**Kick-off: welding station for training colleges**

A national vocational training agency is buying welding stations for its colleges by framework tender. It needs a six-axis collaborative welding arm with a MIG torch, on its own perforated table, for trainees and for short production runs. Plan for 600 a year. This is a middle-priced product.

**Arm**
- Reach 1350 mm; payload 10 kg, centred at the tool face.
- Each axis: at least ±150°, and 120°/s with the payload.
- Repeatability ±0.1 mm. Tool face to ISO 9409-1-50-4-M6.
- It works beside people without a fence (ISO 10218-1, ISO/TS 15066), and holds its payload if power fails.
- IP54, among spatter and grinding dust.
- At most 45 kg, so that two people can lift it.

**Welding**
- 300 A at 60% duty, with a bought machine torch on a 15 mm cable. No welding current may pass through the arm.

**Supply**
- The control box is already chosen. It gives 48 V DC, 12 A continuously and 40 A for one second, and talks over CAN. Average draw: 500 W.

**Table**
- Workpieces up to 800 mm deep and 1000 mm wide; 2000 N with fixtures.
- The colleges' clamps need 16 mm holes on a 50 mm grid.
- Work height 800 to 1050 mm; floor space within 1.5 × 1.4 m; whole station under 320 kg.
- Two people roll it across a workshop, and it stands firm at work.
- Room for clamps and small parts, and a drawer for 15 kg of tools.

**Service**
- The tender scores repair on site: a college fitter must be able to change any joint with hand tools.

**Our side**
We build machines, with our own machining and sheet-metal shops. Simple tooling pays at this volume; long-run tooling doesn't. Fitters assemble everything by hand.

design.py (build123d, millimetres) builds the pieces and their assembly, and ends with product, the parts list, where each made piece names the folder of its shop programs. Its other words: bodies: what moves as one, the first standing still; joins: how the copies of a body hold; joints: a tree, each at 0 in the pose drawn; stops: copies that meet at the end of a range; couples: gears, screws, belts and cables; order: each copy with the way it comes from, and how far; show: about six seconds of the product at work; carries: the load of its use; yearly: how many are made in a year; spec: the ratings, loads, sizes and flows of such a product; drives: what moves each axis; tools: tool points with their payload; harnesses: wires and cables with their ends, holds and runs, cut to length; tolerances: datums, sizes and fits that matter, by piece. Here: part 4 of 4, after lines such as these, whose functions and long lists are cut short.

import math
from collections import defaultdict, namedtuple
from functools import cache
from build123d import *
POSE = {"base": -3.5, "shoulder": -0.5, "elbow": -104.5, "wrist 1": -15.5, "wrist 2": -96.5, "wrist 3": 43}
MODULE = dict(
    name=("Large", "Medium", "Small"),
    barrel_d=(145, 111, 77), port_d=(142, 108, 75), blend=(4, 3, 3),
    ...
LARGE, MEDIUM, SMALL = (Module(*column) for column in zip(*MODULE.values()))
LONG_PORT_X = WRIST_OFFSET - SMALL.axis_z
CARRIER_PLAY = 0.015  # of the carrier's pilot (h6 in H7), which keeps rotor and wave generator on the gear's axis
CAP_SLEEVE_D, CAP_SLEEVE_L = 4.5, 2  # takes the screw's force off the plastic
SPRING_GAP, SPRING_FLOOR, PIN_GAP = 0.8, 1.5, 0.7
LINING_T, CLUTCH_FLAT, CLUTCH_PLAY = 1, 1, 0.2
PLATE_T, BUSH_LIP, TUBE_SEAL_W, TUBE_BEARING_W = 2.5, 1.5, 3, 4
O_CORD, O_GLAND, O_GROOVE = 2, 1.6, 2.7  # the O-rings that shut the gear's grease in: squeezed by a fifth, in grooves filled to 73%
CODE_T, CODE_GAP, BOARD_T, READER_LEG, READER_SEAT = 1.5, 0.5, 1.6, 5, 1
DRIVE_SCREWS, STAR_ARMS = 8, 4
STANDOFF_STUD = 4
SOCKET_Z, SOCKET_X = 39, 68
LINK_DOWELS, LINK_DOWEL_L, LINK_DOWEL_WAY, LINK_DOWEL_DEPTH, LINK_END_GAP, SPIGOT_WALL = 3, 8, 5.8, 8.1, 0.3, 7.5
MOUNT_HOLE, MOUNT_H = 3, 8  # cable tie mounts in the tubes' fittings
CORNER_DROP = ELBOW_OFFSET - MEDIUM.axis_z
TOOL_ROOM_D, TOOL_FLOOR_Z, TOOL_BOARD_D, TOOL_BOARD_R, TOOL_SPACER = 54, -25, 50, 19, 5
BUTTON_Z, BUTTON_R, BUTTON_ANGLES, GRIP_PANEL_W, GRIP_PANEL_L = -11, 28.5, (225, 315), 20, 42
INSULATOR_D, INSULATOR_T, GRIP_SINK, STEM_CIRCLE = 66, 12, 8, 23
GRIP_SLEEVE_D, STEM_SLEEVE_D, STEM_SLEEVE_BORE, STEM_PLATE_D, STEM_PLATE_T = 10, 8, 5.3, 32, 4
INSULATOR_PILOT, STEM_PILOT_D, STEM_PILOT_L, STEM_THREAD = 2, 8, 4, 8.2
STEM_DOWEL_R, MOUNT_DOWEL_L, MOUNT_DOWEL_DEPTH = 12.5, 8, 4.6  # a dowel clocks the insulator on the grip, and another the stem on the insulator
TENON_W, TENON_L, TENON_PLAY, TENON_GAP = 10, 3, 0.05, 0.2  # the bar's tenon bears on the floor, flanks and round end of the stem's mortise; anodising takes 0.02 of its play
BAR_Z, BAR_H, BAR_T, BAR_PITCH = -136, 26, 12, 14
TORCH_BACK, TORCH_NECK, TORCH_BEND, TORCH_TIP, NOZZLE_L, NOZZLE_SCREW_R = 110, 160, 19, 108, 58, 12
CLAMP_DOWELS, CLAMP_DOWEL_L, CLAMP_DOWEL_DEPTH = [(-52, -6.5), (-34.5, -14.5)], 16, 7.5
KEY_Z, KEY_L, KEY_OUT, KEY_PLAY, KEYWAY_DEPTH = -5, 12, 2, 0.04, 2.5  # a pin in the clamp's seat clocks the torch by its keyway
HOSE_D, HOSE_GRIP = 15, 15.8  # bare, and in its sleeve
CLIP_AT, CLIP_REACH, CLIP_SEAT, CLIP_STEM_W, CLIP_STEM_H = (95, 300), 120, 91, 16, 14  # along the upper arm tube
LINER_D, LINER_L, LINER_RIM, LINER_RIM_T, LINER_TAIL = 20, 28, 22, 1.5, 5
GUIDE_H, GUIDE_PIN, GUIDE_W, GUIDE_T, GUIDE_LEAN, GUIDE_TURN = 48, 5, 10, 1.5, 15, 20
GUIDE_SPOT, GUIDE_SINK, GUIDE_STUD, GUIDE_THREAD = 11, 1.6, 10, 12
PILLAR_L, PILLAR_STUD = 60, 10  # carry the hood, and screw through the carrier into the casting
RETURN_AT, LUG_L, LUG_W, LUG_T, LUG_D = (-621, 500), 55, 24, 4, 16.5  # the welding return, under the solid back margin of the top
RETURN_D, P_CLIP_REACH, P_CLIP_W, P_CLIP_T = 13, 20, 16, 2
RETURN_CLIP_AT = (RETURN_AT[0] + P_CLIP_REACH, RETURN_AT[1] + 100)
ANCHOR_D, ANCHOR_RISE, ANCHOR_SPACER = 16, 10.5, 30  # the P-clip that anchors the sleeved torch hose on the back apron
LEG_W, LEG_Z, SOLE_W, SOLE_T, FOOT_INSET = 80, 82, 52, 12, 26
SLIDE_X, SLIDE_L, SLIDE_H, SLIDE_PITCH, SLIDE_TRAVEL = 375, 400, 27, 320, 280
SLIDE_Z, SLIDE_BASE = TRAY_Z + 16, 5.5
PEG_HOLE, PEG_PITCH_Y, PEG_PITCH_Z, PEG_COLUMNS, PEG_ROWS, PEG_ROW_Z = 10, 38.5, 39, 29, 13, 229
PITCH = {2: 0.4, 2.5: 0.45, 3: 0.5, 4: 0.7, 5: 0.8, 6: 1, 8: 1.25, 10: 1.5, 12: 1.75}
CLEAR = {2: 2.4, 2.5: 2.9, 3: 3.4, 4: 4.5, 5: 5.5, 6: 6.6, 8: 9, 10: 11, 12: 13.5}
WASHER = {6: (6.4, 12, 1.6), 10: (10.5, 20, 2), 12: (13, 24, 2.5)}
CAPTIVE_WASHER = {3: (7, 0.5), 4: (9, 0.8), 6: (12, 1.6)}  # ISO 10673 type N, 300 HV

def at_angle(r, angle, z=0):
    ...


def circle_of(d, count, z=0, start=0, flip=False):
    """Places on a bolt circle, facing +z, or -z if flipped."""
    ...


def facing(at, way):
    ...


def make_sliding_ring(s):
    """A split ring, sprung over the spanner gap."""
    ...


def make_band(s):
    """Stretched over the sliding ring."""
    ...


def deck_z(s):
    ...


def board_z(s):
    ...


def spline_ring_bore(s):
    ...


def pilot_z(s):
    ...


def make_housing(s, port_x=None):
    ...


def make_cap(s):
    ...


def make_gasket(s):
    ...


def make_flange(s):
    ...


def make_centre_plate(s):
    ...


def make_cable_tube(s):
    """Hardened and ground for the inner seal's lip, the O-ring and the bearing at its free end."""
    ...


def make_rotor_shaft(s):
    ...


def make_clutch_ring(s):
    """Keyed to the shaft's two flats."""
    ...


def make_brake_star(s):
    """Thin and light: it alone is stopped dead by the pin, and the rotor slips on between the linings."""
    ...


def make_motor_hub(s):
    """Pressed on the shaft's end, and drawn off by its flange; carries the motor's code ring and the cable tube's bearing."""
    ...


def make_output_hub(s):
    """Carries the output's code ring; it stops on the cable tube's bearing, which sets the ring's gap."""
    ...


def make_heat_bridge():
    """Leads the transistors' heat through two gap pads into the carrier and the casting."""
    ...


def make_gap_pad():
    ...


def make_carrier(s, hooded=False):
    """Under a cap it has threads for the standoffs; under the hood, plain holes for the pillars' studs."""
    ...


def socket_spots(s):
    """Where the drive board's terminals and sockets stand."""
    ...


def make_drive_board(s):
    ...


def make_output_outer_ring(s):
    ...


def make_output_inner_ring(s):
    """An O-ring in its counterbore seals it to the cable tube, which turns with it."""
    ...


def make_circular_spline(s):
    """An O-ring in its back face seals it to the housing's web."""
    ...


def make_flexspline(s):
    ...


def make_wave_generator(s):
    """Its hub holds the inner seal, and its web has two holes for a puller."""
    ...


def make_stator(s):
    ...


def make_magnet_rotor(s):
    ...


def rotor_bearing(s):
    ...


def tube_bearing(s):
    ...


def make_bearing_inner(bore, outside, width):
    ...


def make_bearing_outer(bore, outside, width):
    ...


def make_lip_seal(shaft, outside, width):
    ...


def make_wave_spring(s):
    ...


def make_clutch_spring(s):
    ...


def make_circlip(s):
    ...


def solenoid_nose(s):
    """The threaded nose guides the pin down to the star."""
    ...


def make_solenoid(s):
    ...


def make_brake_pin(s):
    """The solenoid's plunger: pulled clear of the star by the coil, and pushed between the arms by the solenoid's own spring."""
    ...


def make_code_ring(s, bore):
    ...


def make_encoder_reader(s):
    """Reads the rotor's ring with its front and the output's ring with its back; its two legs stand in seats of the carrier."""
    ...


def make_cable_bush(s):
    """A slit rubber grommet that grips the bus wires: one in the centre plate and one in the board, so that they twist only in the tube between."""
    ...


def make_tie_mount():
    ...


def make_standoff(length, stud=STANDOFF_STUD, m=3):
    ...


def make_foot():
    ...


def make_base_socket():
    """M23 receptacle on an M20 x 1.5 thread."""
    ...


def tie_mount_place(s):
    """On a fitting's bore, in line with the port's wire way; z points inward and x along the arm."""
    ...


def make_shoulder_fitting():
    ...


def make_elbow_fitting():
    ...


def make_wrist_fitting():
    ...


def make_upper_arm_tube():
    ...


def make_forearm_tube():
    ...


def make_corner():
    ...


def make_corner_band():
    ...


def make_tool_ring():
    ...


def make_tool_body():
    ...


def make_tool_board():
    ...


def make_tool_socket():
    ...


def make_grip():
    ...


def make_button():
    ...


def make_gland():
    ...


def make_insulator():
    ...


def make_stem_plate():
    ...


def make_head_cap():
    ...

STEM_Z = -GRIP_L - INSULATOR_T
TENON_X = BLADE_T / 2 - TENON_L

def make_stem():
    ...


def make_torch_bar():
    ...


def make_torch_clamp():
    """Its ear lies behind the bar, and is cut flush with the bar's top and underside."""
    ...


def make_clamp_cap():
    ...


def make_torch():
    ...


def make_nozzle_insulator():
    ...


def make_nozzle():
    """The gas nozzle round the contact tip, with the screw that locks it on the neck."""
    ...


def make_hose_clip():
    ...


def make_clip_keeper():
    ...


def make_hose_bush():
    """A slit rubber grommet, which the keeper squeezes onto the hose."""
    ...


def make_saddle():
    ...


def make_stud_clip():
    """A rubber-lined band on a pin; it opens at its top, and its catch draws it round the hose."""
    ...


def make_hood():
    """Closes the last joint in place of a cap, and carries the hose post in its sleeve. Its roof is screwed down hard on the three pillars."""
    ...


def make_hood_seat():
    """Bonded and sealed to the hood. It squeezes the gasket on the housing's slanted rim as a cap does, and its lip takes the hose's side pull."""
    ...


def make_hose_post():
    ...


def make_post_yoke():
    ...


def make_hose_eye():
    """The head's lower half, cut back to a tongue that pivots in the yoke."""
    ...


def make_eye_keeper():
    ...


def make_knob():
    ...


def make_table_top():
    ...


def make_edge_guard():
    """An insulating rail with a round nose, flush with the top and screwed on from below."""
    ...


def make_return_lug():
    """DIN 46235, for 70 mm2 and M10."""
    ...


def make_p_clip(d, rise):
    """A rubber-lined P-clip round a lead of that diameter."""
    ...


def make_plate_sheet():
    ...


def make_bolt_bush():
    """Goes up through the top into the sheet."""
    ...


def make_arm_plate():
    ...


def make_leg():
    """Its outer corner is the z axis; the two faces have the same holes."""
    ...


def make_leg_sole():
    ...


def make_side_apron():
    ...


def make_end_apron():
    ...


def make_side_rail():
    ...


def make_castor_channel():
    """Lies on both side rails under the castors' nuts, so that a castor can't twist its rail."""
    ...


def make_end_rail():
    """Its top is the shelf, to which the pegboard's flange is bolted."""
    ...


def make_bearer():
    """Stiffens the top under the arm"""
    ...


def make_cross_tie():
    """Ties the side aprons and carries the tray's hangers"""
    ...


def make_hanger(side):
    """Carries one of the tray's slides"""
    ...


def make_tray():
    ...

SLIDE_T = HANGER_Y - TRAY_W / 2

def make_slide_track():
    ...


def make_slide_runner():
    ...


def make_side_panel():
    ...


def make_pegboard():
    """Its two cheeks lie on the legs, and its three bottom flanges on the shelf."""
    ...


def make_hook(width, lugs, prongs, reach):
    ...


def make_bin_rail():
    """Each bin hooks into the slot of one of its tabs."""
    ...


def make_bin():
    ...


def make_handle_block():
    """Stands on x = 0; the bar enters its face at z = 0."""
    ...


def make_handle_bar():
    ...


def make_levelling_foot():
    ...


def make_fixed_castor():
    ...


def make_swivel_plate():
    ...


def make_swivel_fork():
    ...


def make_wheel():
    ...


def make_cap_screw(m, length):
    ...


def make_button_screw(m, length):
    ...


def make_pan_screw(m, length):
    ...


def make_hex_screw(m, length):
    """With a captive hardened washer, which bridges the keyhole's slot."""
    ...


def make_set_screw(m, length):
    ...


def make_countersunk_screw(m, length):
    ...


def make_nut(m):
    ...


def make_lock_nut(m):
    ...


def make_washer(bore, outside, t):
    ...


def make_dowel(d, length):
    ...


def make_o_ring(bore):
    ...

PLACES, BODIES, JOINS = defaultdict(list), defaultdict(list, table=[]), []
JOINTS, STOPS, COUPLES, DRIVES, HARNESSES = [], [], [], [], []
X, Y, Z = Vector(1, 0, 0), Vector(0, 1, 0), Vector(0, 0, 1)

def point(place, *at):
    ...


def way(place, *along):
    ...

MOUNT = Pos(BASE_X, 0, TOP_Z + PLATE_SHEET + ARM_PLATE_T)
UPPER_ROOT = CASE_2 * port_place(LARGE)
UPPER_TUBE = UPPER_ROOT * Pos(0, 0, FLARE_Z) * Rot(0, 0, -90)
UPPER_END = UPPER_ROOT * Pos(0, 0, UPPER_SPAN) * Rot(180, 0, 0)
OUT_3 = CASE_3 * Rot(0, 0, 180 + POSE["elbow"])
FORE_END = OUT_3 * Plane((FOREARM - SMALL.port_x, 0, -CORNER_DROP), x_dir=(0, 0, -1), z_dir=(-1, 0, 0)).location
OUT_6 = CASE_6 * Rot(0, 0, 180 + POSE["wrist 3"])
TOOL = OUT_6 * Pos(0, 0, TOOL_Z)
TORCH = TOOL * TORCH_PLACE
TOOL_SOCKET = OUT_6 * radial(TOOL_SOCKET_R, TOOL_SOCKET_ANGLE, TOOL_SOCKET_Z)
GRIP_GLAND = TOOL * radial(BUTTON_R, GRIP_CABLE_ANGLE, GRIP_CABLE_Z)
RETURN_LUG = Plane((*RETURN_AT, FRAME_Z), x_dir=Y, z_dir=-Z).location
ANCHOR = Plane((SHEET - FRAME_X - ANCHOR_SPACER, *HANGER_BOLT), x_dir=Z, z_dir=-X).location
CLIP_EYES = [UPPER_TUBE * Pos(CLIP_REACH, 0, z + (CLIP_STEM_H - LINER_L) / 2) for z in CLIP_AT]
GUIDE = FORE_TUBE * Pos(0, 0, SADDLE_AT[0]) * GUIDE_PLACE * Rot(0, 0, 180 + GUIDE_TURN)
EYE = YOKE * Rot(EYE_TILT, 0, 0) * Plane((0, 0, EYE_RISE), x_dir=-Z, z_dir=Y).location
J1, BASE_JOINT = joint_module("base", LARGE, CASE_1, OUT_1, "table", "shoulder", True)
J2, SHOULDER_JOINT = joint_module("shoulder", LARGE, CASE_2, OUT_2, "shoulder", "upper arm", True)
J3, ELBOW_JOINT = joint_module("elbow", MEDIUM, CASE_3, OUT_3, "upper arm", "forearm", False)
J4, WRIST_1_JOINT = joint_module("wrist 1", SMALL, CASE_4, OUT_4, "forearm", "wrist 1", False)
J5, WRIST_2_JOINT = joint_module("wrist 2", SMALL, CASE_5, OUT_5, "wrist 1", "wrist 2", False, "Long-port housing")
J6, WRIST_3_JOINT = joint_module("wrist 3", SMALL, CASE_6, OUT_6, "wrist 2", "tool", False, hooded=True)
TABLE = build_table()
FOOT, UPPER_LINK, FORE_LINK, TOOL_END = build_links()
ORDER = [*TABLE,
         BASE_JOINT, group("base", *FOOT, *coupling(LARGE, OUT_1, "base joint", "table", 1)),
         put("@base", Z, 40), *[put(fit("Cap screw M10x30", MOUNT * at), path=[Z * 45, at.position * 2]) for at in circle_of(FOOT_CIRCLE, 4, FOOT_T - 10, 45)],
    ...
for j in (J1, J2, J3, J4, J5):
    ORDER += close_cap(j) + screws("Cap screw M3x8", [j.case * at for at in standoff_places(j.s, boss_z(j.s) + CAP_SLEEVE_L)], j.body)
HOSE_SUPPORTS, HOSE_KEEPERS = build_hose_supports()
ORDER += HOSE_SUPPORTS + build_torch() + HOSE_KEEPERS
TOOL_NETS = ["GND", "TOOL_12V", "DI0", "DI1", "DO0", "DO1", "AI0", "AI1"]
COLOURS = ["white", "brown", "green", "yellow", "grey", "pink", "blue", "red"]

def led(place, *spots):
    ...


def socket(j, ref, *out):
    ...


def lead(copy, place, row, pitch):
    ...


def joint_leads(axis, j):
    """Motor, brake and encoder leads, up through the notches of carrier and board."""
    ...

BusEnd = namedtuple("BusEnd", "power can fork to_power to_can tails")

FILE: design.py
def at_port(j):
    s = j.s
    r, top = s.board_d / 2, board_z(s) + BOARD_T
    x, (can_x, can_y) = (r + s.room_d / 2) / 2 - 1.5, socket_spots(s)["J3"]
    return BusEnd(socket(j, "J1", *X), socket(j, "J3"), {"at": point(j.case, x, 0, deck_z(s) + 6), "along": way(j.case)},
                  led(j.case, (x - 3, 1, top)), led(j.case, ((can_x + x) / 2, 0.7 * can_y, top + 12), (x, -2.5, top)), s.port_tails)


def port_way(j, rise=0):
    """From the port's mouth, so far above its middle, to the carrier."""
    s = j.s
    x, mouth = s.way_x + s.way_w / 3, (LONG_PORT_X if j is J5 else s.port_x) - 2
    return led(j.case, (mouth - 3, 0, s.axis_z + rise), (x, 0, s.axis_z + rise / 2 + s.eye_d / 2), (x, 0, s.carrier_z))


def plate_grip(j):
    return {"by": j.bushes[0], "at": point(j.case, 0, 0, BOARD_T / 2), "along": way(j.case), "after": j.bushes[0]}


def tie_rise(s):
    return s.fitting_bore / 2 - MOUNT_H - 2.5


def tie(k, s, fitting):
    return {"tie": f"Tie mount-{k}", "at": point(fitting, tie_rise(s), 0, tie_mount_place(s).position.Z), "along": way(fitting)}


def at_centre(j):
    s = j.s
    top, (power_x, power_y), (can_x, can_y) = board_z(s) + BOARD_T, socket_spots(s)["J2"], socket_spots(s)["J4"]
    grip = {"by": j.bushes[1], "at": point(j.case, 0, 0, top - BOARD_T / 2), "along": way(j.case), "after": j.bushes[1]}
    return plugged_after(BusEnd(socket(j, "J2", *X), {**socket(j, "J4"), "fitted_in_place": True}, grip,
                                led(j.case, (power_x / 4, power_y / 2, top + s.bush_seat)), led(j.case, (can_x / 2, can_y / 2, top + 12)), s.centre_tails), j.bushes[1])


def bus_link(name, after, a, b, wire, amps, *trunk, plus="+48V"):
    """trunk: free lengths, points and holds between the breakouts."""
    power_a, can_a, power_b, can_b = *a.tails, *b.tails
    grips = {f"grip {k}": hold for k, hold in enumerate((item for item in trunk if isinstance(item, dict)), 1)}
    names = iter(grips)
    HARNESSES.append({
        "name": name, "after": after, "ends": {"power in": a.power, "CAN in": a.can, "power out": b.power, "CAN out": b.can}, "holds": {"in": a.fork, **grips, "out": b.fork},
        "runs": [["power in", power_a, *a.to_power, "in"], {"via": ["CAN in", can_a, *a.to_can, "in"], "cover": "twisted"},
                 {"via": ["in", *[next(names) if isinstance(item, dict) else item for item in trunk], "out"], "cover": "twisted"},
                 ["out", power_b, *b.to_power[::-1], "power out"], {"via": ["out", can_b, *b.to_can[::-1], "CAN out"], "cover": "twisted"}],
        "wires": [[plus, "power in.1", "power out.1", f"{wire} silicone red", amps], ["GND", "power in.2", "power out.2", f"{wire} silicone black", amps],
                  ["CANH", "CAN in.1", "CAN out.1", "AWG26 PTFE white", 0.05], ["CANL", "CAN in.2", "CAN out.2", "AWG26 PTFE blue", 0.05]]})


def plugged_after(end, step):
    return end._replace(power={**end.power, "after": step}, can={**end.can, "after": step})


def solder_cups(rise):
    return {"on": "Base socket-1", "by": "solder", "at": point(MOUNT, 12 - SOCKET_X, 0, SOCKET_Z + rise), "out": X, "row": Y, "pitch": 5.5, "fitted_in_place": True}


AT_BASE = BusEnd(solder_cups(-3), solder_cups(4), {"at": point(MOUNT, -32, 0, SOCKET_Z - 5), "along": X}, [], [], (23, 26))
AT_TOOL = BusEnd({"board": "Tool board-1", "ref": "J1", "out": way(OUT_6, *Y)}, {"board": "Tool board-1", "ref": "J3"}, plate_grip(J6),
                 led(OUT_6, (-6, 0, -12), (-16, -3, -9), (-13, -12, -5), (-4, -6, -6)), led(OUT_6, (15, 3, -6), (10, 14, -5), (4, 7, -7)), (60, 55))
for axis, j in zip(POSE, (J1, J2, J3, J4, J5, J6)):
    joint_leads(axis, j)
# Each joint leaves the bench with its wires in its tube; their free tail is fed into the neighbour as the two are brought together.
# The base joint's tail is soldered to the receptacle through the foot's open underside, before the two are set on the plate.
bus_link("foot bus", J1.tube_open, plugged_after(AT_BASE, "Large band-1"), at_centre(J1), "AWG14", 12, 46, plate_grip(J1), LARGE.twist_l)
bus_link("shoulder bus", J2.tube_open, plugged_after(at_port(J1), "@shoulder joint"), at_centre(J2), "AWG14", 11, 75, *port_way(J1)[::-1], plate_grip(J2), LARGE.twist_l)
bus_link("upper arm bus", "Tie mount-2", plugged_after(at_port(J2), "@elbow joint"), plugged_after(at_port(J3), "@elbow joint"), "AWG16", 7,
         65, *port_way(J2, tie_rise(LARGE))[::-1], tie(1, LARGE, UPPER_ROOT), 470, tie(2, MEDIUM, UPPER_END), 47, *port_way(J3, tie_rise(MEDIUM)))
bus_link("forearm bus", J3.tube_open, at_centre(J3), plugged_after(at_port(J4), "@wrist 1 joint"), "AWG20", 4,
         MEDIUM.twist_l, plate_grip(J3), 590, *led(OUT_3, (4, 0, -20), (35, 0, -CORNER_DROP)), {**tie(3, SMALL, FORE_END), "after": "@forearm"},
         45, *port_way(J4, tie_rise(SMALL)), plus="WRIST>+48V")
bus_link("wrist 1 bus", J4.tube_open, at_centre(J4), plugged_after(at_port(J5), "@wrist 2 joint"), "AWG20", 3, SMALL.twist_l, plate_grip(J4), 65, *port_way(J5))
bus_link("wrist 2 bus", J5.tube_open, at_centre(J5), plugged_after(at_port(J6), "@wrist 3 joint"), "AWG20", 2, SMALL.twist_l, plate_grip(J5), 44, *port_way(J6))
bus_link("tool bus", J6.tube_open, at_centre(J6), AT_TOOL, "AWG20", 0.5, SMALL.twist_l, plus="+48V>BUS")

HARNESSES.append({
    "name": "tool socket", "after": "Tool socket-1",
    "ends": {"socket": lead("Tool socket-1", TOOL_SOCKET * Pos(0, 0, -7) * Rot(180, 0, 0), way(OUT_6, *X), 0.8),
             "board": {"board": "Tool board-1", "ref": "J2", "fitted_in_place": True}},
    "runs": [["socket", 30, *led(OUT_6, (-1, 22, -9), (-2, 16, -5)), "board"]],
    "wires": [[net, f"socket.{k}", f"board.{k}", f"AWG28 PTFE {colour}", 0.2] for k, (net, colour) in enumerate(zip(TOOL_NETS, COLOURS), 1)]})

BUTTONS = {f"button {k}": {"on": f"Button-{k}", "by": "solder", "at": point(TOOL, *at_angle(BUTTON_R - 12, angle, BUTTON_Z)), "out": way(TOOL, *at_angle(-1, angle)),
                           "row": way(TOOL), "pitch": 4} for k, angle in enumerate(BUTTON_ANGLES, 1)}
HARNESSES.append({
    "name": "grip buttons", "after": "Gland-1",
    "ends": {"plug": {"on": "Tool socket-1", "by": "M8 8", "at": point(TOOL_SOCKET, 0, 0, 10), "out": way(TOOL_SOCKET), "exit": -way(TOOL), "after": "@grip", "fitted_in_place": True}, **BUTTONS},
    "holds": {"gland": {"by": "Gland-1", "at": point(GRIP_GLAND, 0, 0, 1.5), "along": way(GRIP_GLAND)}, "fork": {"at": point(TOOL, 0, 0, BUTTON_Z - 16), "along": way(TOOL)}},
    "runs": [{"via": ["plug", 92, "gland"], "cover": "sleeve"}, ["gland", 46, "fork"], ["fork", 25, "button 1"], ["fork", 25, "button 2"]],
    "wires": [["TOOL_12V", "plug.2", "button 1.1", "AWG26 PTFE brown", 0.01], ["TOOL_12V", "plug.2", "button 2.1", "AWG26 PTFE brown", 0.01],
              ["DI0", "plug.3", "button 1.2", "AWG26 PTFE green", 0.01], ["DI1", "plug.4", "button 2.2", "AWG26 PTFE yellow", 0.01]]})

# The torch hose comes from the wire feeder behind the table, where no spatter falls through the grid, and is anchored on the back apron. From there on it wears a sleeve
# against spatter and chafing. Both clips, the stud clip and the post's head grip it, so that no pull reaches the torch, and each free length serves its own axes:
# a hanging loop for base and shoulder, an arch for the elbow, a level bow for wrists 1 and 2, and the bow down to the torch for wrist 3.
HOSE_START = [-950, 540, HOSE_D / 2]
HOSE_RISE = [[-790, 545, 20], [-690, 560, 200], [-635, 565, 740]]
HOSE_LOOP = [[-635, 400, 830], [-660, 460, 600], [-665, 520, 400], [-665, 450, 240], [-665, 320, 290], [-665, 235, 510], [-660, 50, 930]]
HOSE_DROP = [-585, -130, 1200]
ELBOW_ARCH = [[-500, -70, 1690], [-530, 60, 1820], [-480, 85, 1870], [-370, -30, 1858]]
WRIST_BOW = [[-10, -160, 1880], [290, -480, 1885], [400, -470, 1860]]  # the slack that wrist 1's travel needs lies out to the side
TORCH_BOW = [[230, -70, 1885], [300, 5, 1815], [360, -35, 1670], *led(TORCH, (0, 0, TORCH_BACK + 40))]

HARNESSES.append({
    "name": "torch hose", "after": "Torch-1",
    "ends": {"feeder": {"by": "open", "at": HOSE_START, "out": X}, "torch": {"on": "Torch-1", "by": "fitting", "at": point(TORCH, 0, 0, TORCH_BACK), "out": way(TORCH)}},
    "holds": {"anchor": {"by": "Anchor clip-1", "at": point(ANCHOR, -P_CLIP_REACH, 0, ANCHOR_RISE), "along": Y, "after": "Anchor clip-1"},
              "lower clip": {"by": "Hose bush-1", "at": point(CLIP_EYES[0]), "along": way(UPPER_TUBE), "after": "Hose bush-1"},
              "upper clip": {"by": "Hose bush-2", "at": point(CLIP_EYES[1]), "along": way(UPPER_TUBE), "after": "Hose bush-2"},
              "stud clip": {"by": "Stud clip-1", "at": point(GUIDE, 0, 0, GUIDE_H), "along": way(GUIDE, *X)},
              "head": {"by": "Hose bush-3", "at": point(EYE), "along": way(EYE), "after": "Hose bush-3"}},
    "runs": [["feeder", 1145, *HOSE_RISE, "anchor"],
             {"via": ["anchor", 2100, *HOSE_LOOP, HOSE_DROP, "lower clip", CLIP_AT[1] - CLIP_AT[0], "upper clip", 670, *ELBOW_ARCH,
                      "stud clip", 1020, *WRIST_BOW, "head", 620, *TORCH_BOW, "torch"], "cover": "grey sleeve"}],
    "cables": [{"kind": "grey torch hose 15x11", "d": HOSE_D, "from": "feeder", "to": "torch"}]})

# The welding current (300 A at 60% duty) comes back through the work and the bare top, and goes from there straight to the welding source
HARNESSES.append({
    "name": "welding return",
    "ends": {"top": lead("Return lug-1", RETURN_LUG * facing((LUG_L, 0, LUG_D / 2 + 0.5), X), X, 1), "source": {"by": "open", "at": [-950, 660, 7], "out": X}},
    "holds": {"clip": {"by": "Return clip-1", "at": point(RETURN_LUG, RETURN_CLIP_AT[1] - RETURN_AT[1], 0, LUG_D / 2 + 0.5), "along": Y}},
    "runs": [["top", 45, "clip", 1180, [-630, 680, 820], [-690, 670, 170], [-800, 660, 14], "source"]],
    "wires": [["WORK", "top.1", "source.1", "70 mm2 silicone black", 230]]})


def copies(name, piece):
    return [place * piece for place in PLACES[name]]


if __name__ == "__main__":
    assembly = Compound(children=[
        *copies("Large housing", make_housing(LARGE)),  # Large housing
        *copies("Large lip seal", make_lip_seal(LARGE.seat_d, LARGE.seal_d, LARGE.seal_w)),  # Large lip seal
        *copies("Large stator", make_stator(LARGE)),  # Large stator
        *copies("Large rotor shaft", make_rotor_shaft(LARGE)),  # Large rotor shaft
        *copies("Large magnet rotor", make_magnet_rotor(LARGE)),  # Large magnet rotor
        *copies("Large bearing inner", make_bearing_inner(*rotor_bearing(LARGE))),  # Large bearing inner
        *copies("Large bearing outer", make_bearing_outer(*rotor_bearing(LARGE))),  # Large bearing outer
        *copies("Large carrier", make_carrier(LARGE)),  # Large carrier
        *copies("Large wave generator", make_wave_generator(LARGE)),  # Large wave generator
        *copies("Large flexspline", make_flexspline(LARGE)),  # Large flexspline
        *copies("Large circular spline", make_circular_spline(LARGE)),  # Large circular spline
        *copies("Large output outer ring", make_output_outer_ring(LARGE)),  # Large output outer ring
        *copies("Large output inner ring", make_output_inner_ring(LARGE)),  # Large output inner ring
        *copies("Large centre plate", make_centre_plate(LARGE)),  # Large centre plate
        *copies("Large cable tube", make_cable_tube(LARGE)),  # Large cable tube
        *copies("Large solenoid", make_solenoid(LARGE)),  # Large solenoid
        *copies("Large brake pin", make_brake_pin(LARGE)),  # Large brake pin
        *copies("Large clutch ring", make_clutch_ring(LARGE)),  # Large clutch ring
        *copies("Large encoder reader", make_encoder_reader(LARGE)),  # Large encoder reader
        *copies("Large drive board", make_drive_board(LARGE)),  # Large drive board
        *copies("Large brake star", make_brake_star(LARGE)),  # Large brake star
        *copies("Large wave spring", make_wave_spring(LARGE)),  # Large wave spring
        *copies("Large flange", make_flange(LARGE)),  # Large flange
        *copies("Large cable bush", make_cable_bush(LARGE)),  # Large cable bush
        *copies("Large motor code ring", make_code_ring(LARGE, LARGE.code_bore)),  # Large motor code ring
        *copies("Large motor hub", make_motor_hub(LARGE)),  # Large motor hub
        *copies("Large output hub", make_output_hub(LARGE)),  # Large output hub
        *copies("Large tube bearing inner", make_bearing_inner(*tube_bearing(LARGE))),  # Large tube bearing inner
        *copies("Large tube bearing outer", make_bearing_outer(*tube_bearing(LARGE))),  # Large tube bearing outer
        *copies("Large inner seal", make_lip_seal(LARGE.tube_d, LARGE.tube_seal_d, TUBE_SEAL_W)),  # Large inner seal
        *copies("Large clutch spring", make_clutch_spring(LARGE)),  # Large clutch spring
        *copies("Large lining", make_washer(LARGE.clutch_d + CLUTCH_PLAY, LARGE.star_d, LINING_T)),  # Large lining
        *copies("Large circlip", make_circlip(LARGE)),  # Large circlip
        *copies("Large output code ring", make_code_ring(LARGE, LARGE.tube_d + 4)),  # Large output code ring
        *copies("Large tube O-ring", make_o_ring(LARGE.tube_d)),  # Large tube O-ring
        *copies("Large spline O-ring", make_o_ring(spline_ring_bore(LARGE))),  # Large spline O-ring
        *copies("Large gasket", make_gasket(LARGE)),  # Large gasket
        *copies("Medium housing", make_housing(MEDIUM)),  # Medium housing
        *copies("Medium lip seal", make_lip_seal(MEDIUM.seat_d, MEDIUM.seal_d, MEDIUM.seal_w)),  # Medium lip seal
        *copies("Medium stator", make_stator(MEDIUM)),  # Medium stator
        *copies("Medium rotor shaft", make_rotor_shaft(MEDIUM)),  # Medium rotor shaft
        *copies("Medium magnet rotor", make_magnet_rotor(MEDIUM)),  # Medium magnet rotor
        *copies("Medium bearing inner", make_bearing_inner(*rotor_bearing(MEDIUM))),  # Medium bearing inner
        *copies("Medium bearing outer", make_bearing_outer(*rotor_bearing(MEDIUM))),  # Medium bearing outer
        *copies("Medium carrier", make_carrier(MEDIUM)),  # Medium carrier
        *copies("Medium wave generator", make_wave_generator(MEDIUM)),  # Medium wave generator
        *copies("Medium flexspline", make_flexspline(MEDIUM)),  # Medium flexspline
        *copies("Medium circular spline", make_circular_spline(MEDIUM)),  # Medium circular spline
        *copies("Medium output outer ring", make_output_outer_ring(MEDIUM)),  # Medium output outer ring
        *copies("Medium output inner ring", make_output_inner_ring(MEDIUM)),  # Medium output inner ring
        *copies("Medium centre plate", make_centre_plate(MEDIUM)),  # Medium centre plate
        *copies("Medium cable tube", make_cable_tube(MEDIUM)),  # Medium cable tube
        *copies("Medium solenoid", make_solenoid(MEDIUM)),  # Medium solenoid
        *copies("Medium brake pin", make_brake_pin(MEDIUM)),  # Medium brake pin
        *copies("Medium clutch ring", make_clutch_ring(MEDIUM)),  # Medium clutch ring
        *copies("Medium encoder reader", make_encoder_reader(MEDIUM)),  # Medium encoder reader
        *copies("Medium drive board", make_drive_board(MEDIUM)),  # Medium drive board
        *copies("Medium brake star", make_brake_star(MEDIUM)),  # Medium brake star
        *copies("Medium wave spring", make_wave_spring(MEDIUM)),  # Medium wave spring
        *copies("Medium flange", make_flange(MEDIUM)),  # Medium flange
        *copies("Medium cable bush", make_cable_bush(MEDIUM)),  # Medium cable bush
        *copies("Medium motor code ring", make_code_ring(MEDIUM, MEDIUM.code_bore)),  # Medium motor code ring
        *copies("Medium motor hub", make_motor_hub(MEDIUM)),  # Medium motor hub
        *copies("Medium output hub", make_output_hub(MEDIUM)),  # Medium output hub
        *copies("Medium tube bearing inner", make_bearing_inner(*tube_bearing(MEDIUM))),  # Medium tube bearing inner
        *copies("Medium tube bearing outer", make_bearing_outer(*tube_bearing(MEDIUM))),  # Medium tube bearing outer
        *copies("Medium inner seal", make_lip_seal(MEDIUM.tube_d, MEDIUM.tube_seal_d, TUBE_SEAL_W)),  # Medium inner seal
        *copies("Medium clutch spring", make_clutch_spring(MEDIUM)),  # Medium clutch spring
        *copies("Medium lining", make_washer(MEDIUM.clutch_d + CLUTCH_PLAY, MEDIUM.star_d, LINING_T)),  # Medium lining
        *copies("Medium circlip", make_circlip(MEDIUM)),  # Medium circlip
        *copies("Medium output code ring", make_code_ring(MEDIUM, MEDIUM.tube_d + 4)),  # Medium output code ring
        *copies("Medium tube O-ring", make_o_ring(MEDIUM.tube_d)),  # Medium tube O-ring
        *copies("Medium spline O-ring", make_o_ring(spline_ring_bore(MEDIUM))),  # Medium spline O-ring
        *copies("Medium gasket", make_gasket(MEDIUM)),  # Medium gasket
        *copies("Small housing", make_housing(SMALL)),  # Small housing
        *copies("Small lip seal", make_lip_seal(SMALL.seat_d, SMALL.seal_d, SMALL.seal_w)),  # Small lip seal
        *copies("Small stator", make_stator(SMALL)),  # Small stator
        *copies("Small rotor shaft", make_rotor_shaft(SMALL)),  # Small rotor shaft
        *copies("Small magnet rotor", make_magnet_rotor(SMALL)),  # Small magnet rotor
        *copies("Small bearing inner", make_bearing_inner(*rotor_bearing(SMALL))),  # Small bearing inner
        *copies("Small bearing outer", make_bearing_outer(*rotor_bearing(SMALL))),  # Small bearing outer
        *copies("Small carrier", make_carrier(SMALL)),  # Small carrier
        *copies("Small wave generator", make_wave_generator(SMALL)),  # Small wave generator
        *copies("Small flexspline", make_flexspline(SMALL)),  # Small flexspline
        *copies("Small circular spline", make_circular_spline(SMALL)),  # Small circular spline
        *copies("Small output outer ring", make_output_outer_ring(SMALL)),  # Small output outer ring
        *copies("Small output inner ring", make_output_inner_ring(SMALL)),  # Small output inner ring
        *copies("Small centre plate", make_centre_plate(SMALL)),  # Small centre plate
        *copies("Small cable tube", make_cable_tube(SMALL)),  # Small cable tube
        *copies("Small solenoid", make_solenoid(SMALL)),  # Small solenoid
        *copies("Small brake pin", make_brake_pin(SMALL)),  # Small brake pin
        *copies("Small clutch ring", make_clutch_ring(SMALL)),  # Small clutch ring
        *copies("Small encoder reader", make_encoder_reader(SMALL)),  # Small encoder reader
        *copies("Small drive board", make_drive_board(SMALL)),  # Small drive board
        *copies("Small brake star", make_brake_star(SMALL)),  # Small brake star
        *copies("Small wave spring", make_wave_spring(SMALL)),  # Small wave spring
        *copies("Small flange", make_flange(SMALL)),  # Small flange
        *copies("Small cable bush", make_cable_bush(SMALL)),  # Small cable bush
        *copies("Small motor code ring", make_code_ring(SMALL, SMALL.code_bore)),  # Small motor code ring
        *copies("Small motor hub", make_motor_hub(SMALL)),  # Small motor hub
        *copies("Small output hub", make_output_hub(SMALL)),  # Small output hub
        *copies("Small tube bearing inner", make_bearing_inner(*tube_bearing(SMALL))),  # Small tube bearing inner
        *copies("Small tube bearing outer", make_bearing_outer(*tube_bearing(SMALL))),  # Small tube bearing outer
        *copies("Small inner seal", make_lip_seal(SMALL.tube_d, SMALL.tube_seal_d, TUBE_SEAL_W)),  # Small inner seal
        *copies("Small clutch spring", make_clutch_spring(SMALL)),  # Small clutch spring
        *copies("Small lining", make_washer(SMALL.clutch_d + CLUTCH_PLAY, SMALL.star_d, LINING_T)),  # Small lining
        *copies("Small circlip", make_circlip(SMALL)),  # Small circlip
        *copies("Small output code ring", make_code_ring(SMALL, SMALL.tube_d + 4)),  # Small output code ring
        *copies("Small tube O-ring", make_o_ring(SMALL.tube_d)),  # Small tube O-ring
        *copies("Small spline O-ring", make_o_ring(spline_ring_bore(SMALL))),  # Small spline O-ring
        *copies("Small gasket", make_gasket(SMALL)),  # Small gasket
        *copies("Long-port housing", make_housing(SMALL, LONG_PORT_X)),  # Long-port housing
        *copies("Hooded carrier", make_carrier(SMALL, hooded=True)),  # Hooded carrier
        *copies("Heat bridge", make_heat_bridge()),  # Heat bridge
        *copies("Gap pad", make_gap_pad()),  # Gap pad
        *copies("Side apron", make_side_apron()),  # Side apron
        *copies("Leg", make_leg()),  # Leg
        *copies("Leg sole", make_leg_sole()),  # Leg sole
        *copies("Levelling foot", make_levelling_foot()),  # Levelling foot
        *copies("Side rail", make_side_rail()),  # Side rail
        *copies("Castor channel", make_castor_channel()),  # Castor channel
        *copies("Swivel plate", make_swivel_plate()),  # Swivel plate
        *copies("Swivel fork", make_swivel_fork()),  # Swivel fork
        *copies("Swivel wheel", make_wheel()),  # Swivel wheel
        *copies("Fixed castor", make_fixed_castor()),  # Fixed castor
        *copies("Fixed wheel", make_wheel()),  # Fixed wheel
        *copies("End rail", make_end_rail()),  # End rail
        *copies("Pegboard", make_pegboard()),  # Pegboard
        *copies("Hook", make_hook(28, [0], [0], 50)),  # Hook
        *copies("Tool holder", make_hook(62, [0], [-18, 18], 70)),  # Tool holder
        *copies("Two-lug tool holder", make_hook(62, [-PEG_PITCH_Y / 2, PEG_PITCH_Y / 2], [-18, 18], 70)),  # Two-lug tool holder
        *copies("Bin rail", make_bin_rail()),  # Bin rail
        *copies("Bin", make_bin()),  # Bin
        *copies("Tray", make_tray()),  # Tray
        *copies("Slide track", make_slide_track()),  # Slide track
        *copies("Slide runner", make_slide_runner()),  # Slide runner
        *copies("Left hanger", make_hanger(1)),  # Left hanger
        *copies("Right hanger", make_hanger(-1)),  # Right hanger
        *copies("Cross tie", make_cross_tie()),  # Cross tie
        *copies("End apron", make_end_apron()),  # End apron
        *copies("Bearer", make_bearer()),  # Bearer
        *copies("Handle block", make_handle_block()),  # Handle block
        *copies("Handle bar", make_handle_bar()),  # Handle bar
        *copies("Side panel", make_side_panel()),  # Side panel
        *copies("Table top", make_table_top()),  # Table top
        *copies("Return lug", make_return_lug()),  # Return lug
        *copies("Return clip", make_p_clip(RETURN_D, LUG_D / 2 + 0.5)),  # Return clip
        *copies("Anchor clip", make_p_clip(ANCHOR_D, ANCHOR_RISE)),  # Anchor clip
        *copies("Anchor spacer", make_washer(CLEAR[8], P_CLIP_W, ANCHOR_SPACER)),  # Anchor spacer
        *copies("Edge guard", make_edge_guard()),  # Edge guard
        *copies("Plate sheet", make_plate_sheet()),  # Plate sheet
        *copies("Bolt bush", make_bolt_bush()),  # Bolt bush
        *copies("Arm plate", make_arm_plate()),  # Arm plate
        *copies("Foot", make_foot()),  # Foot
        *copies("Base socket", make_base_socket()),  # Base socket
        *copies("Upper arm tube", make_upper_arm_tube()),  # Upper arm tube
        *copies("Shoulder fitting", make_shoulder_fitting()),  # Shoulder fitting
        *copies("Elbow fitting", make_elbow_fitting()),  # Elbow fitting
        *copies("Corner", make_corner()),  # Corner
        *copies("Forearm tube", make_forearm_tube()),  # Forearm tube
        *copies("Corner band", make_corner_band()),  # Corner band
        *copies("Wrist fitting", make_wrist_fitting()),  # Wrist fitting
        *copies("Tie mount", make_tie_mount()),  # Tie mount
        *copies("Tool body", make_tool_body()),  # Tool body
        *copies("Board spacer", make_washer(2.7, 5, TOOL_SPACER)),  # Board spacer
        *copies("Tool board", make_tool_board()),  # Tool board
        *copies("Tool socket", make_tool_socket()),  # Tool socket
        *copies("Tool ring", make_tool_ring()),  # Tool ring
        *copies("Large sliding ring", make_sliding_ring(LARGE)),  # Large sliding ring
        *copies("Large band", make_band(LARGE)),  # Large band
        *copies("Medium sliding ring", make_sliding_ring(MEDIUM)),  # Medium sliding ring
        *copies("Medium band", make_band(MEDIUM)),  # Medium band
        *copies("Small sliding ring", make_sliding_ring(SMALL)),  # Small sliding ring
        *copies("Small band", make_band(SMALL)),  # Small band
        *copies("Large cap", make_cap(LARGE)),  # Large cap
        *copies("Cap sleeve", make_washer(3.2, CAP_SLEEVE_D, CAP_SLEEVE_L)),  # Cap sleeve
        *copies("Medium cap", make_cap(MEDIUM)),  # Medium cap
        *copies("Small cap", make_cap(SMALL)),  # Small cap
        *copies("Hose clip", make_hose_clip()),  # Hose clip
        *copies("Clip keeper", make_clip_keeper()),  # Clip keeper
        *copies("Hose bush", make_hose_bush()),  # Hose bush
        *copies("Saddle", make_saddle()),  # Saddle
        *copies("Hood", make_hood()),  # Hood
        *copies("Hood seat", make_hood_seat()),  # Hood seat
        *copies("Hose post", make_hose_post()),  # Hose post
        *copies("Stud clip", make_stud_clip()),  # Stud clip
        *copies("Post yoke", make_post_yoke()),  # Post yoke
        *copies("Hose eye", make_hose_eye()),  # Hose eye
        *copies("Eye keeper", make_eye_keeper()),  # Eye keeper
        *copies("Knob", make_knob()),  # Knob
        *copies("Grip", make_grip()),  # Grip
        *copies("Torch clamp", make_torch_clamp()),  # Torch clamp
        *copies("Clamp cap", make_clamp_cap()),  # Clamp cap
        *copies("Stem", make_stem()),  # Stem
        *copies("Insulator", make_insulator()),  # Insulator
        *copies("Grip sleeve", make_washer(WASHER[6][0], GRIP_SLEEVE_D, INSULATOR_T - GRIP_SINK)),  # Grip sleeve
        *copies("Stem sleeve", make_washer(STEM_SLEEVE_BORE, STEM_SLEEVE_D, INSULATOR_T + INSULATOR_PILOT)),  # Stem sleeve
        *copies("Stem plate", make_stem_plate()),  # Stem plate
        *copies("Head cap", make_head_cap()),  # Head cap
        *copies("Button", make_button()),  # Button
        *copies("Gland", make_gland()),  # Gland
        *copies("Torch bar", make_torch_bar()),  # Torch bar
        *copies("Torch", make_torch()),  # Torch
        *copies("Nozzle insulator", make_nozzle_insulator()),  # Nozzle insulator
        *copies("Nozzle", make_nozzle()),  # Nozzle
        *copies("Button screw M2.5x6", make_button_screw(2.5, 6)),  # Button screw M2.5x6
        *copies("Button screw M3x8", make_button_screw(3, 8)),  # Button screw M3x8
        *copies("Button screw M4x6", make_button_screw(4, 6)),  # Button screw M4x6
        *copies("Button screw M4x8", make_button_screw(4, 8)),  # Button screw M4x8
        *copies("Button screw M5x12", make_button_screw(5, 12)),  # Button screw M5x12
        *copies("Button screw M5x20", make_button_screw(5, 20)),  # Button screw M5x20
        *copies("Button screw M6x20", make_button_screw(6, 20)),  # Button screw M6x20
        *copies("Button screw M6x45", make_button_screw(6, 45)),  # Button screw M6x45
        *copies("Button screw M8x16", make_button_screw(8, 16)),  # Button screw M8x16
        *copies("Button screw M8x20", make_button_screw(8, 20)),  # Button screw M8x20
        *copies("Button screw M8x45", make_button_screw(8, 45)),  # Button screw M8x45
        *copies("Cap screw M3x8", make_cap_screw(3, 8)),  # Cap screw M3x8
        *copies("Cap screw M3x10", make_cap_screw(3, 10)),  # Cap screw M3x10
        *copies("Cap screw M3x14", make_cap_screw(3, 14)),  # Cap screw M3x14
        *copies("Cap screw M4x10", make_cap_screw(4, 10)),  # Cap screw M4x10
        *copies("Cap screw M4x12", make_cap_screw(4, 12)),  # Cap screw M4x12
        *copies("Cap screw M4x20", make_cap_screw(4, 20)),  # Cap screw M4x20
        *copies("Cap screw M4x40", make_cap_screw(4, 40)),  # Cap screw M4x40
        *copies("Cap screw M5x25", make_cap_screw(5, 25)),  # Cap screw M5x25
        *copies("Cap screw M6x16", make_cap_screw(6, 16)),  # Cap screw M6x16
        *copies("Cap screw M6x90", make_cap_screw(6, 90)),  # Cap screw M6x90
        *copies("Cap screw M8x12", make_cap_screw(8, 12)),  # Cap screw M8x12
        *copies("Cap screw M8x20", make_cap_screw(8, 20)),  # Cap screw M8x20
        *copies("Cap screw M10x16", make_cap_screw(10, 16)),  # Cap screw M10x16
        *copies("Cap screw M10x30", make_cap_screw(10, 30)),  # Cap screw M10x30
        *copies("Cap screw M12x45", make_cap_screw(12, 45)),  # Cap screw M12x45
        *copies("Countersunk screw M3x14", make_countersunk_screw(3, 14)),  # Countersunk screw M3x14
        *copies("Dowel 4x8", make_dowel(4, MOUNT_DOWEL_L)),  # Dowel 4x8
        *copies("Dowel 4x12", make_dowel(4, KEY_L)),  # Dowel 4x12
        *copies("Dowel 5x8", make_dowel(5, LINK_DOWEL_L)),  # Dowel 5x8
        *copies("Dowel 5x16", make_dowel(5, CLAMP_DOWEL_L)),  # Dowel 5x16
        *copies("Dowel 6x12", make_dowel(6, 12)),  # Dowel 6x12
        *copies("Dowel 8x24", make_dowel(8, 24)),  # Dowel 8x24
        *copies("Hex screw M3x12", make_hex_screw(3, 12)),  # Hex screw M3x12
        *copies("Hex screw M4x16", make_hex_screw(4, 16)),  # Hex screw M4x16
        *copies("Hex screw M6x20", make_hex_screw(6, 20)),  # Hex screw M6x20
        *copies("Lock nut M6", make_lock_nut(6)),  # Lock nut M6
        *copies("Nut M5", make_nut(5)),  # Nut M5
        *copies("Nut M8", make_nut(8)),  # Nut M8
        *copies("Nut M12", make_nut(12)),  # Nut M12
        *copies("Pan screw M2x6", make_pan_screw(2, 6)),  # Pan screw M2x6
        *copies("Pan screw M2.5x6", make_pan_screw(2.5, 6)),  # Pan screw M2.5x6
        *copies("Pan screw M2.5x10", make_pan_screw(2.5, 10)),  # Pan screw M2.5x10
        *copies("Pan screw M2.5x16", make_pan_screw(2.5, 16)),  # Pan screw M2.5x16
        *copies("Pan screw M2.5x20", make_pan_screw(2.5, 20)),  # Pan screw M2.5x20
        *copies("Pan screw M2.5x25", make_pan_screw(2.5, 25)),  # Pan screw M2.5x25
        *copies("Pan screw M3x6", make_pan_screw(3, 6)),  # Pan screw M3x6
        *copies("Set screw M2x4", make_set_screw(2, 4)),  # Set screw M2x4
        *copies("Standoff M3x18", make_standoff(18)),  # Standoff M3x18
        *copies("Standoff M3x20", make_standoff(20)),  # Standoff M3x20
        *copies("Standoff M3x25", make_standoff(25)),  # Standoff M3x25
        *copies("Standoff M3x27", make_standoff(27)),  # Standoff M3x27
        *copies("Standoff M3x35", make_standoff(35)),  # Standoff M3x35
        *copies("Standoff M3x40", make_standoff(40)),  # Standoff M3x40
        *copies("Standoff M3x60", make_standoff(PILLAR_L, PILLAR_STUD)),  # Standoff M3x60
        *copies("Washer M6", make_washer(*WASHER[6])),  # Washer M6
        *copies("Washer M10", make_washer(*WASHER[10])),  # Washer M10
        *copies("Washer M12", make_washer(*WASHER[12])),  # Washer M12
    ])

# ================================================================ product
ORANGE, BLACK, GREY, YELLOW = "#e98434 paint", "#1b1a19 paint", "#a2a4a8 paint", "#e2b65c paint"
BLACK_PLASTIC, BLACK_ANODISED = "#1b1a19 plastic", "#1b1a19 anodised"
ALUMINIUM, HARD_ALUMINIUM, CAST, STEEL, ALLOY_STEEL = "aluminium 6061-T6", "aluminium 7075-T6", "aluminium A356", "mild steel S235", "alloy steel 42CrMo4"
PIECES = {}


def made(material, finish, *names, **more):
    for name in names:
        PIECES[name] = {"folder": name.lower().replace(" ", "_").replace("-", "_"), "material": material, "finish": finish, **more}


def bought(name, what, material, finish, grams, **more):
    PIECES[name] = {"bought": what, "material": material, "finish": finish, "grams": grams, **more}


def threads(m, places, length, male=False, pitch=None):
    return [{"male": male, "d": m, "pitch": pitch or PITCH[m], "from": point(at), "to": point(at, 0, 0, -length)} for at in places]


HERE = [Location()]
# The reducers are sealed units that their maker builds to the joint's outline; their sizes and masses are estimates
GRAMS = {"output outer ring": (1160, 510, 165), "output inner ring": (1050, 475, 145), "circular spline": (445, 150, 43), "flexspline": (100, 60, 28),
         "wave generator": (400, 170, 55), "stator": (1200, 480, 130), "magnet rotor": (450, 150, 40)}

for k, s in enumerate((LARGE, MEDIUM, SMALL)):
    n = s.name
    made(CAST, ORANGE, f"{n} housing")
    made("PC-ABS", BLACK_PLASTIC, f"{n} cap")
    made("foam", "black rubber", f"{n} gasket")
    made("rubber NBR", "black rubber", f"{n} band")
    made("acetal (POM)", BLACK_PLASTIC, f"{n} sliding ring", flexible=True)
    made(HARD_ALUMINIUM, "aluminium", f"{n} motor hub", f"{n} output hub")
    made(HARD_ALUMINIUM, BLACK_ANODISED, f"{n} flange")
    made(ALUMINIUM, "aluminium", f"{n} centre plate", f"{n} carrier")
    made(ALLOY_STEEL, "steel", f"{n} cable tube", f"{n} rotor shaft", f"{n} brake star", f"{n} clutch ring")
    made("FR4", "green", f"{n} drive board")
    for piece, grams in GRAMS.items():
        unit = (f"frameless servo motor {s.stator_d} x {s.stator_l}, 48 V {s.watts} W {s.motor_nm} N m {s.motor_amps} A" if piece in ("stator", "magnet rotor")
                else f"strain wave reducer size {s.gear}, {s.ratio}:1, with sealed crossed roller output bearing")
        bought(f"{n} {piece}", unit, "steel", "copper" if piece == "stator" else "steel", grams[k])
    PIECES[f"{n} output inner ring"]["threads"] = threads(s.drive, circle_of(s.drive_circle, DRIVE_SCREWS, s.nose_z, flip=True), s.race_w - 1.5)
    PIECES[f"{n} bearing inner"] = PIECES[f"{n} bearing outer"] = {"bought": f"BEARING {s.bearing}"}
    for piece, bore in (("tube O-ring", s.tube_d), ("spline O-ring", spline_ring_bore(s))):
        PIECES[f"{n} {piece}"] = {"bought": f"ORING {bore}x{O_CORD}", "material": "rubber NBR"}
    bought(f"{n} lip seal", f"rotary shaft seal {s.seat_d} x {s.seal_d} x {s.seal_w} NBR", "rubber NBR", "black rubber", (7, 3, 2)[k])
    bought(f"{n} inner seal", f"rotary shaft seal {s.tube_d} x {s.tube_seal_d} x {TUBE_SEAL_W} NBR", "rubber NBR", "black rubber", (1.3, 1.1, 0.5)[k])
    for piece, grams in (("inner", (1.5, 1.3, 0.7)), ("outer", (2.5, 2.2, 1.2))):
        bought(f"{n} tube bearing {piece}", f"thin-section ball bearing {s.tube_bearing}-ZZ, {s.tube_d} x {s.tube_bearing_d} x {TUBE_BEARING_W}", "bearing steel 100Cr6", "steel", grams[k])
    bought(f"{n} cable bush", f"slit rubber grommet {s.bush_bore} x {s.bush_seat} x {BOARD_T}", "rubber NBR", "black rubber", (0.5, 0.2, 0.2)[k])
    bought(f"{n} wave spring", f"wave spring washer for a {s.bearing_d} mm bearing, free height 1.7, {s.preload_n} N at {SPRING_GAP}", "spring steel", "steel", 1, flexible=True)
    bought(f"{n} clutch spring", f"crest-to-crest wave spring {s.spring_d} mm, free length {s.spring_free}, {s.spring_n} N at {s.spring_l}", "spring steel", "steel", (7, 3, 1)[k])
    bought(f"{n} lining", f"friction washer {s.clutch_d} x {s.star_d} x {LINING_T}, dry organic lining", "phenolic laminate", "#5a4632 plastic", (1.4, 0.9, 0.5)[k])
    bought(f"{n} circlip", f"circlip DIN 471 {s.clutch_d} x {s.clip_t}", "spring steel", "blackened steel", (3.3, 1.8, 1.1)[k], flexible=True)
    unit = f"tubular pull solenoid {s.solenoid_d} x {s.solenoid_l}, 48 V 2 W, with long guide nose, hardened pin and return spring"
    bought(f"{n} solenoid", unit, "steel", "zinc steel", (30, 30, 10)[k], threads=threads(s.solenoid_thread, HERE, solenoid_nose(s), male=True, pitch=s.solenoid_pitch))
    bought(f"{n} brake pin", unit, "steel", "steel", (3, 3, 1)[k])
    bought(f"{n} motor code ring", f"magnetic encoder ring {s.code_bore} x {s.code_d}", "ferrite", "blackened steel", (6, 4, 2)[k])
    bought(f"{n} output code ring", f"absolute magnetic encoder ring {s.tube_d + 4} x {s.code_d}", "ferrite", "blackened steel", (8, 6, 3)[k])
    bought(f"{n} encoder reader", f"two-sided encoder read head for {s.code_d} mm rings, 19 bit SPI, 3.3 V", "FR4", "#1f6b3a plastic", (12, 9, 5)[k])
for length in (*MODULE["spacer_l"], *MODULE["standoff_l"], PILLAR_L):
    stud, material = (PILLAR_STUD, "steel") if length == PILLAR_L else (STANDOFF_STUD, "brass")
    bought(f"Standoff M3x{length}", f"hexagon spacer M3 x {length}, male-female, stud {stud} long", material, "nickel", round(length / 6),
           threads=threads(3, HERE, stud, male=True) + threads(3, [Pos(0, 0, length)], 8))
made(CAST, ORANGE, "Long-port housing", "Corner")
made(CAST, BLACK, "Foot")
made(ALUMINIUM, ORANGE, "Upper arm tube", "Forearm tube", "Shoulder fitting", "Elbow fitting", "Wrist fitting")
made("rubber NBR", "black rubber", "Corner band")
made(ALUMINIUM, BLACK_ANODISED, "Tool ring", "Tool body", "Handle block", "Hose clip", "Clip keeper", "Hood seat")
made("aluminium 6063-T6", "aluminium", "Heat bridge")
made("FR4", "green", "Tool board")
made(HARD_ALUMINIUM, "aluminium", "Stem")
made(ALUMINIUM, "aluminium", "Hooded carrier", "Grip", "Torch bar", "Torch clamp", "Clamp cap", "Handle bar", "Arm plate")
made("phenolic laminate", BLACK_PLASTIC, "Insulator")
made("phenolic laminate", "#b9babd plastic", "Plate sheet")
made(ALUMINIUM, "#8f9094 anodised", "Saddle", "Hose post", "Hose eye", "Eye keeper")
made(CAST, "#8f9094 paint", "Hood", "Post yoke")
made(STEEL, "#77787b steel", "Table top")
made(STEEL, GREY, "Leg", "Leg sole", "Side apron", "End apron", "Side rail", "End rail", "Castor channel", "Bearer", "Cross tie", "Left hanger", "Right hanger", "Tray", "Bin rail")
made(STEEL, "#120e0b paint", "Side panel")
made(STEEL, YELLOW, "Pegboard")
made(STEEL, "zinc steel", "Stem plate")
made("PA6 V0", "#77787b plastic", "Edge guard")
bought("Base socket", "M23 receptacle, 5 pins and earth, 28 A", "brass", BLACK, 70, threads=threads(20, HERE, 12, male=True, pitch=1.5))
bought("Tool socket", "M8 panel socket, 8 pins, with leads", "brass", "nickel", 8, threads=threads(8, HERE, 7, male=True, pitch=1))
bought("Button", "push button 12 mm, green, 24 V 1 A", "PBT", "#8fe08a plastic", 5, threads=threads(12, HERE, 12, male=True, pitch=1))
bought("Gland", "cable gland M8 x 1", "brass", "nickel", 4, threads=threads(8, HERE, 6, male=True, pitch=1))
bought("Cap sleeve", "knurled compression limiter 3.2 x 4.5 x 2", "steel", "zinc steel", 0.1)
bought("Grip sleeve", f"steel compression sleeve {WASHER[6][0]} x {GRIP_SLEEVE_D} x {INSULATOR_T - GRIP_SINK}", "steel C45", "zinc steel", 1.5)
bought("Stem sleeve", f"steel compression sleeve {STEM_SLEEVE_BORE} x {STEM_SLEEVE_D} x {INSULATOR_T + INSULATOR_PILOT}", "steel C45", "zinc steel", 3)
bought("Board spacer", "spacer sleeve 2.7 x 5 x 5", "PA6", "white plastic", 0.1)
for piece, material, finish, grams in (("Torch", "brass", "#b4b5b9 paint", 900), ("Nozzle insulator", "PTFE", BLACK_PLASTIC, 3), ("Nozzle", "copper", "nickel", 60)):
    bought(piece, "MIG machine torch, 350 A, air-cooled, with locating keyway", material, finish, grams)
bought("Gap pad", "self-adhesive thermal gap pad 24 x 6 x 1.5, 5 W/m K", "silicone", "#8fa3b8 plastic", 0.6)
bought("Tie mount", "push-in cable tie mount for a 3 mm hole", "PA6", "white plastic", 0.2)
bought("Head cap", "insulating cap for an M6 socket head", "silicone", "black rubber", 0.5)
bought("Bolt bush", "flanged insulating bush for M12, glass-epoxy", "FR4", "#c9c9a0 plastic", 6)
bought("Return clip", "rubber-lined P-clip 13 mm, M8", "steel", "zinc steel", 12)
bought("Anchor clip", f"rubber-lined P-clip {ANCHOR_D} mm, M8", "steel", "zinc steel", 14)
bought("Anchor spacer", f"spacer sleeve {CLEAR[8]} x {P_CLIP_W} x {ANCHOR_SPACER}", "steel", "zinc steel", 32)
bought("Hose bush", f"slit rubber sleeve grommet 16 x {LINER_D} x {LINER_L}", "rubber NBR", "black rubber", 5)
bought("Stud clip", "hinged rubber-lined pipe clip 16 mm, on an M6 stud", "stainless steel", "stainless steel", 20, threads=threads(6, HERE, GUIDE_STUD, male=True))
bought("Knob", "star knob screw M6 x 8", "PA6", BLACK_PLASTIC, 14, threads=threads(6, [Pos(0, 0, 8)], 8, male=True))
bought("Return lug", "crimp lug DIN 46235, 70 mm2, M10", "copper", "nickel", 45)
bought("Levelling foot", "levelling foot M12, 78 mm base", "steel", "chrome", 320, threads=threads(12, [Pos(0, 0, LEG_Z + 40)], LEG_Z + 8, male=True))
for piece, grams in (("Swivel plate", 300), ("Swivel fork", 450), ("Swivel wheel", 300), ("Fixed castor", 480), ("Fixed wheel", 300)):
    wheel = piece.endswith("wheel")
    bought(piece, f"{piece.split()[0].lower()} castor, 100 mm, 300 kg", "PA6" if wheel else "steel", BLACK_PLASTIC if wheel else "zinc steel", grams)
bought("Slide track", "drawer slide 27 x 400, 30 kg a pair, with hold-in detent", "steel", "blackened steel", 170, threads=threads(4, [at * Rot(180, 0, 0) for at in GridLocations(SLIDE_PITCH, 0, 2, 1)], SLIDE_BASE))
bought("Slide runner", "drawer slide 27 x 400, 30 kg a pair, with hold-in detent", "steel", "blackened steel", 130, threads=threads(4, [at * Pos(0, 0, SLIDE_T) for at in GridLocations(SLIDE_PITCH, 0, 2, 1)], 7))
bought("Hook", "pegboard hook, single", "steel", "zinc steel", 35)
bought("Tool holder", "pegboard hook, double, one lug", "steel", "zinc steel", 80)
bought("Two-lug tool holder", "pegboard hook, double, two lugs", "steel", "zinc steel", 80)
bought("Bin", "hanging parts bin 125 x 96 x 75", "PP", "#dba04a plastic", 80)
for s, grams in ((LARGE, 7.5), (MEDIUM, 2.4), (SMALL, 1.1)):
    bought(f"Hex screw M{s.stud}x{s.stud_l}", f"hexagon screw M{s.stud}x{s.stud_l}, class 10.9, with captive washer to ISO 10644", "alloy steel 42CrMo4", "blackened steel", grams,
           threads=threads(s.stud, HERE, s.stud_l - CAPTIVE_WASHER[s.stud][1], male=True))
STANDARDS = {"Cap screw": "ISO4762", "Button screw": "ISO7380", "Pan screw": "ISO7045", "Set screw": "ISO4026", "Countersunk screw": "ISO10642",
             "Nut": "ISO4032", "Lock nut": "ISO7040", "Washer": "ISO7089", "Dowel": "ISO2338"}
for name in PLACES:
    kind, _, size = name.rpartition(" ")
    if kind in STANDARDS:
        PIECES[name] = {"bought": f"{STANDARDS[kind]} {size}"}
PIECES["Button screw M8x16"]["finish"] = "zinc steel"
PIECES["Dowel 5x8"]["finish"] = ORANGE

# Held closer than usual: the flanks of mortise and tenon, and the carriers' seats and pilots.
TOLERANCES = {name: {"features": [{"at": [TENON_X + TENON_L / 2, side * width / 2, z], "place": 0.015} for side in (-1, 1)]}
              for name, width, z in (("Stem", TENON_W, BAR_Z - STEM_Z), ("Torch bar", TENON_W - TENON_PLAY, BAR_Z))}
for s, housing_kind, carrier_kind in ((LARGE, "Large", "Large"), (MEDIUM, "Medium", "Medium"), (SMALL, "Small", "Small"), (SMALL, "Long-port", "Hooded")):
    for name, diameter, grade in ((f"{housing_kind} housing", s.room_d, "H7"), (f"{carrier_kind} carrier", s.room_d - CARRIER_PLAY, "h6")):
        TOLERANCES[name] = {"features": [{"at": [-diameter / 2, 0, (s.carrier_z + pilot_z(s)) / 2], "size": grade}]}

SEAM = [((-7, -4, -17.5, -27.5, 7, -50), 1.2, False), ((7.5, -0.5, -21, -25, 2.5, 0), 1, True), ((25, -4.5, -16, -19.5, 0.5, 50), 1, True),
        ((43.5, -13, -4.5, -12, 3, 100), 1, True), ((50, 0, -4, -6, 20, 128), 0.8, False), ((0, 0, 0, 0, 0, 0), 1.5, False)]

product = {
    "name": "Six-axis collaborative welding arm on its table",
    "yearly": 600,
    "pieces": PIECES,
    "bodies": BODIES,
    "joins": JOINS,
    "tolerances": TOLERANCES,
    "joints": JOINTS,
    "stops": STOPS,
    "couples": COUPLES,
    "drives": DRIVES,
    "tools": [{"on": "Tool body-1", "at": point(TOOL), "payload_kg": 10}],
    # 48 V (12 A without end, 40 A for a second) comes through the base socket and runs from board to board. Its fuse and braking resistor are in the control box.
    # The stop button gives a category 1 stop: the drives ramp down, and after 0.5 s the box cuts the 48 V and drains the bus through that resistor.
    # Under 40 V each board opens its brake's circuit without its controller, and the pins fall in.
    # The elbow's board fuses the AWG20 wires to wrist and tool at 6.3 A; each brake and the tool board have a fuse of 0.5 A.
    # CAN runs beside the 48 V as a twisted pair, and ends in 120 ohms on the tool board. Each board makes its own 12 V (0.6 A) and 3.3 V (0.5 A) by two step-down converters.
    # On the tool board both run from 48 V, the socket's 12 V has a resettable fuse of 0.35 A, and its two outputs (0.2 A) are proof against shorts and coils.
    # On each drive board: J1 and J3 take the wires from the side port, J2 and J4 those from the cable tube, J5 the motor, J6 the brake, J7 both encoders.
    # The tool board's J2 feeds the tool socket, from which the grip's two buttons are read. Welding current, gas and wire come through the torch hose, and the
    # current goes back by the table's return lead. The socket's earth pin is bonded to its shell, and so to the arm; the insulator under the grip, and the sheet
    # and bushes under the arm plate, keep the welding current out of both.
    "harnesses": HARNESSES,
    "order": ORDER,
    "show": [{"move": dict(zip(POSE, angles)), "seconds": seconds, "steady": welding} for angles, seconds, welding in SEAM],
    "carries": [{"on": ["Table top-1"], "newtons": 2000}],
    # grams: the arm's 38.5 kg, and an estimated 240 kg for table, torch and hose supports
    "spec": {"grams": 278500, "volts": 48, "watts": 500, "mates": [["Tool body-1", "PCD 50"], ["Foot-1", "PCD 190"]]},
}
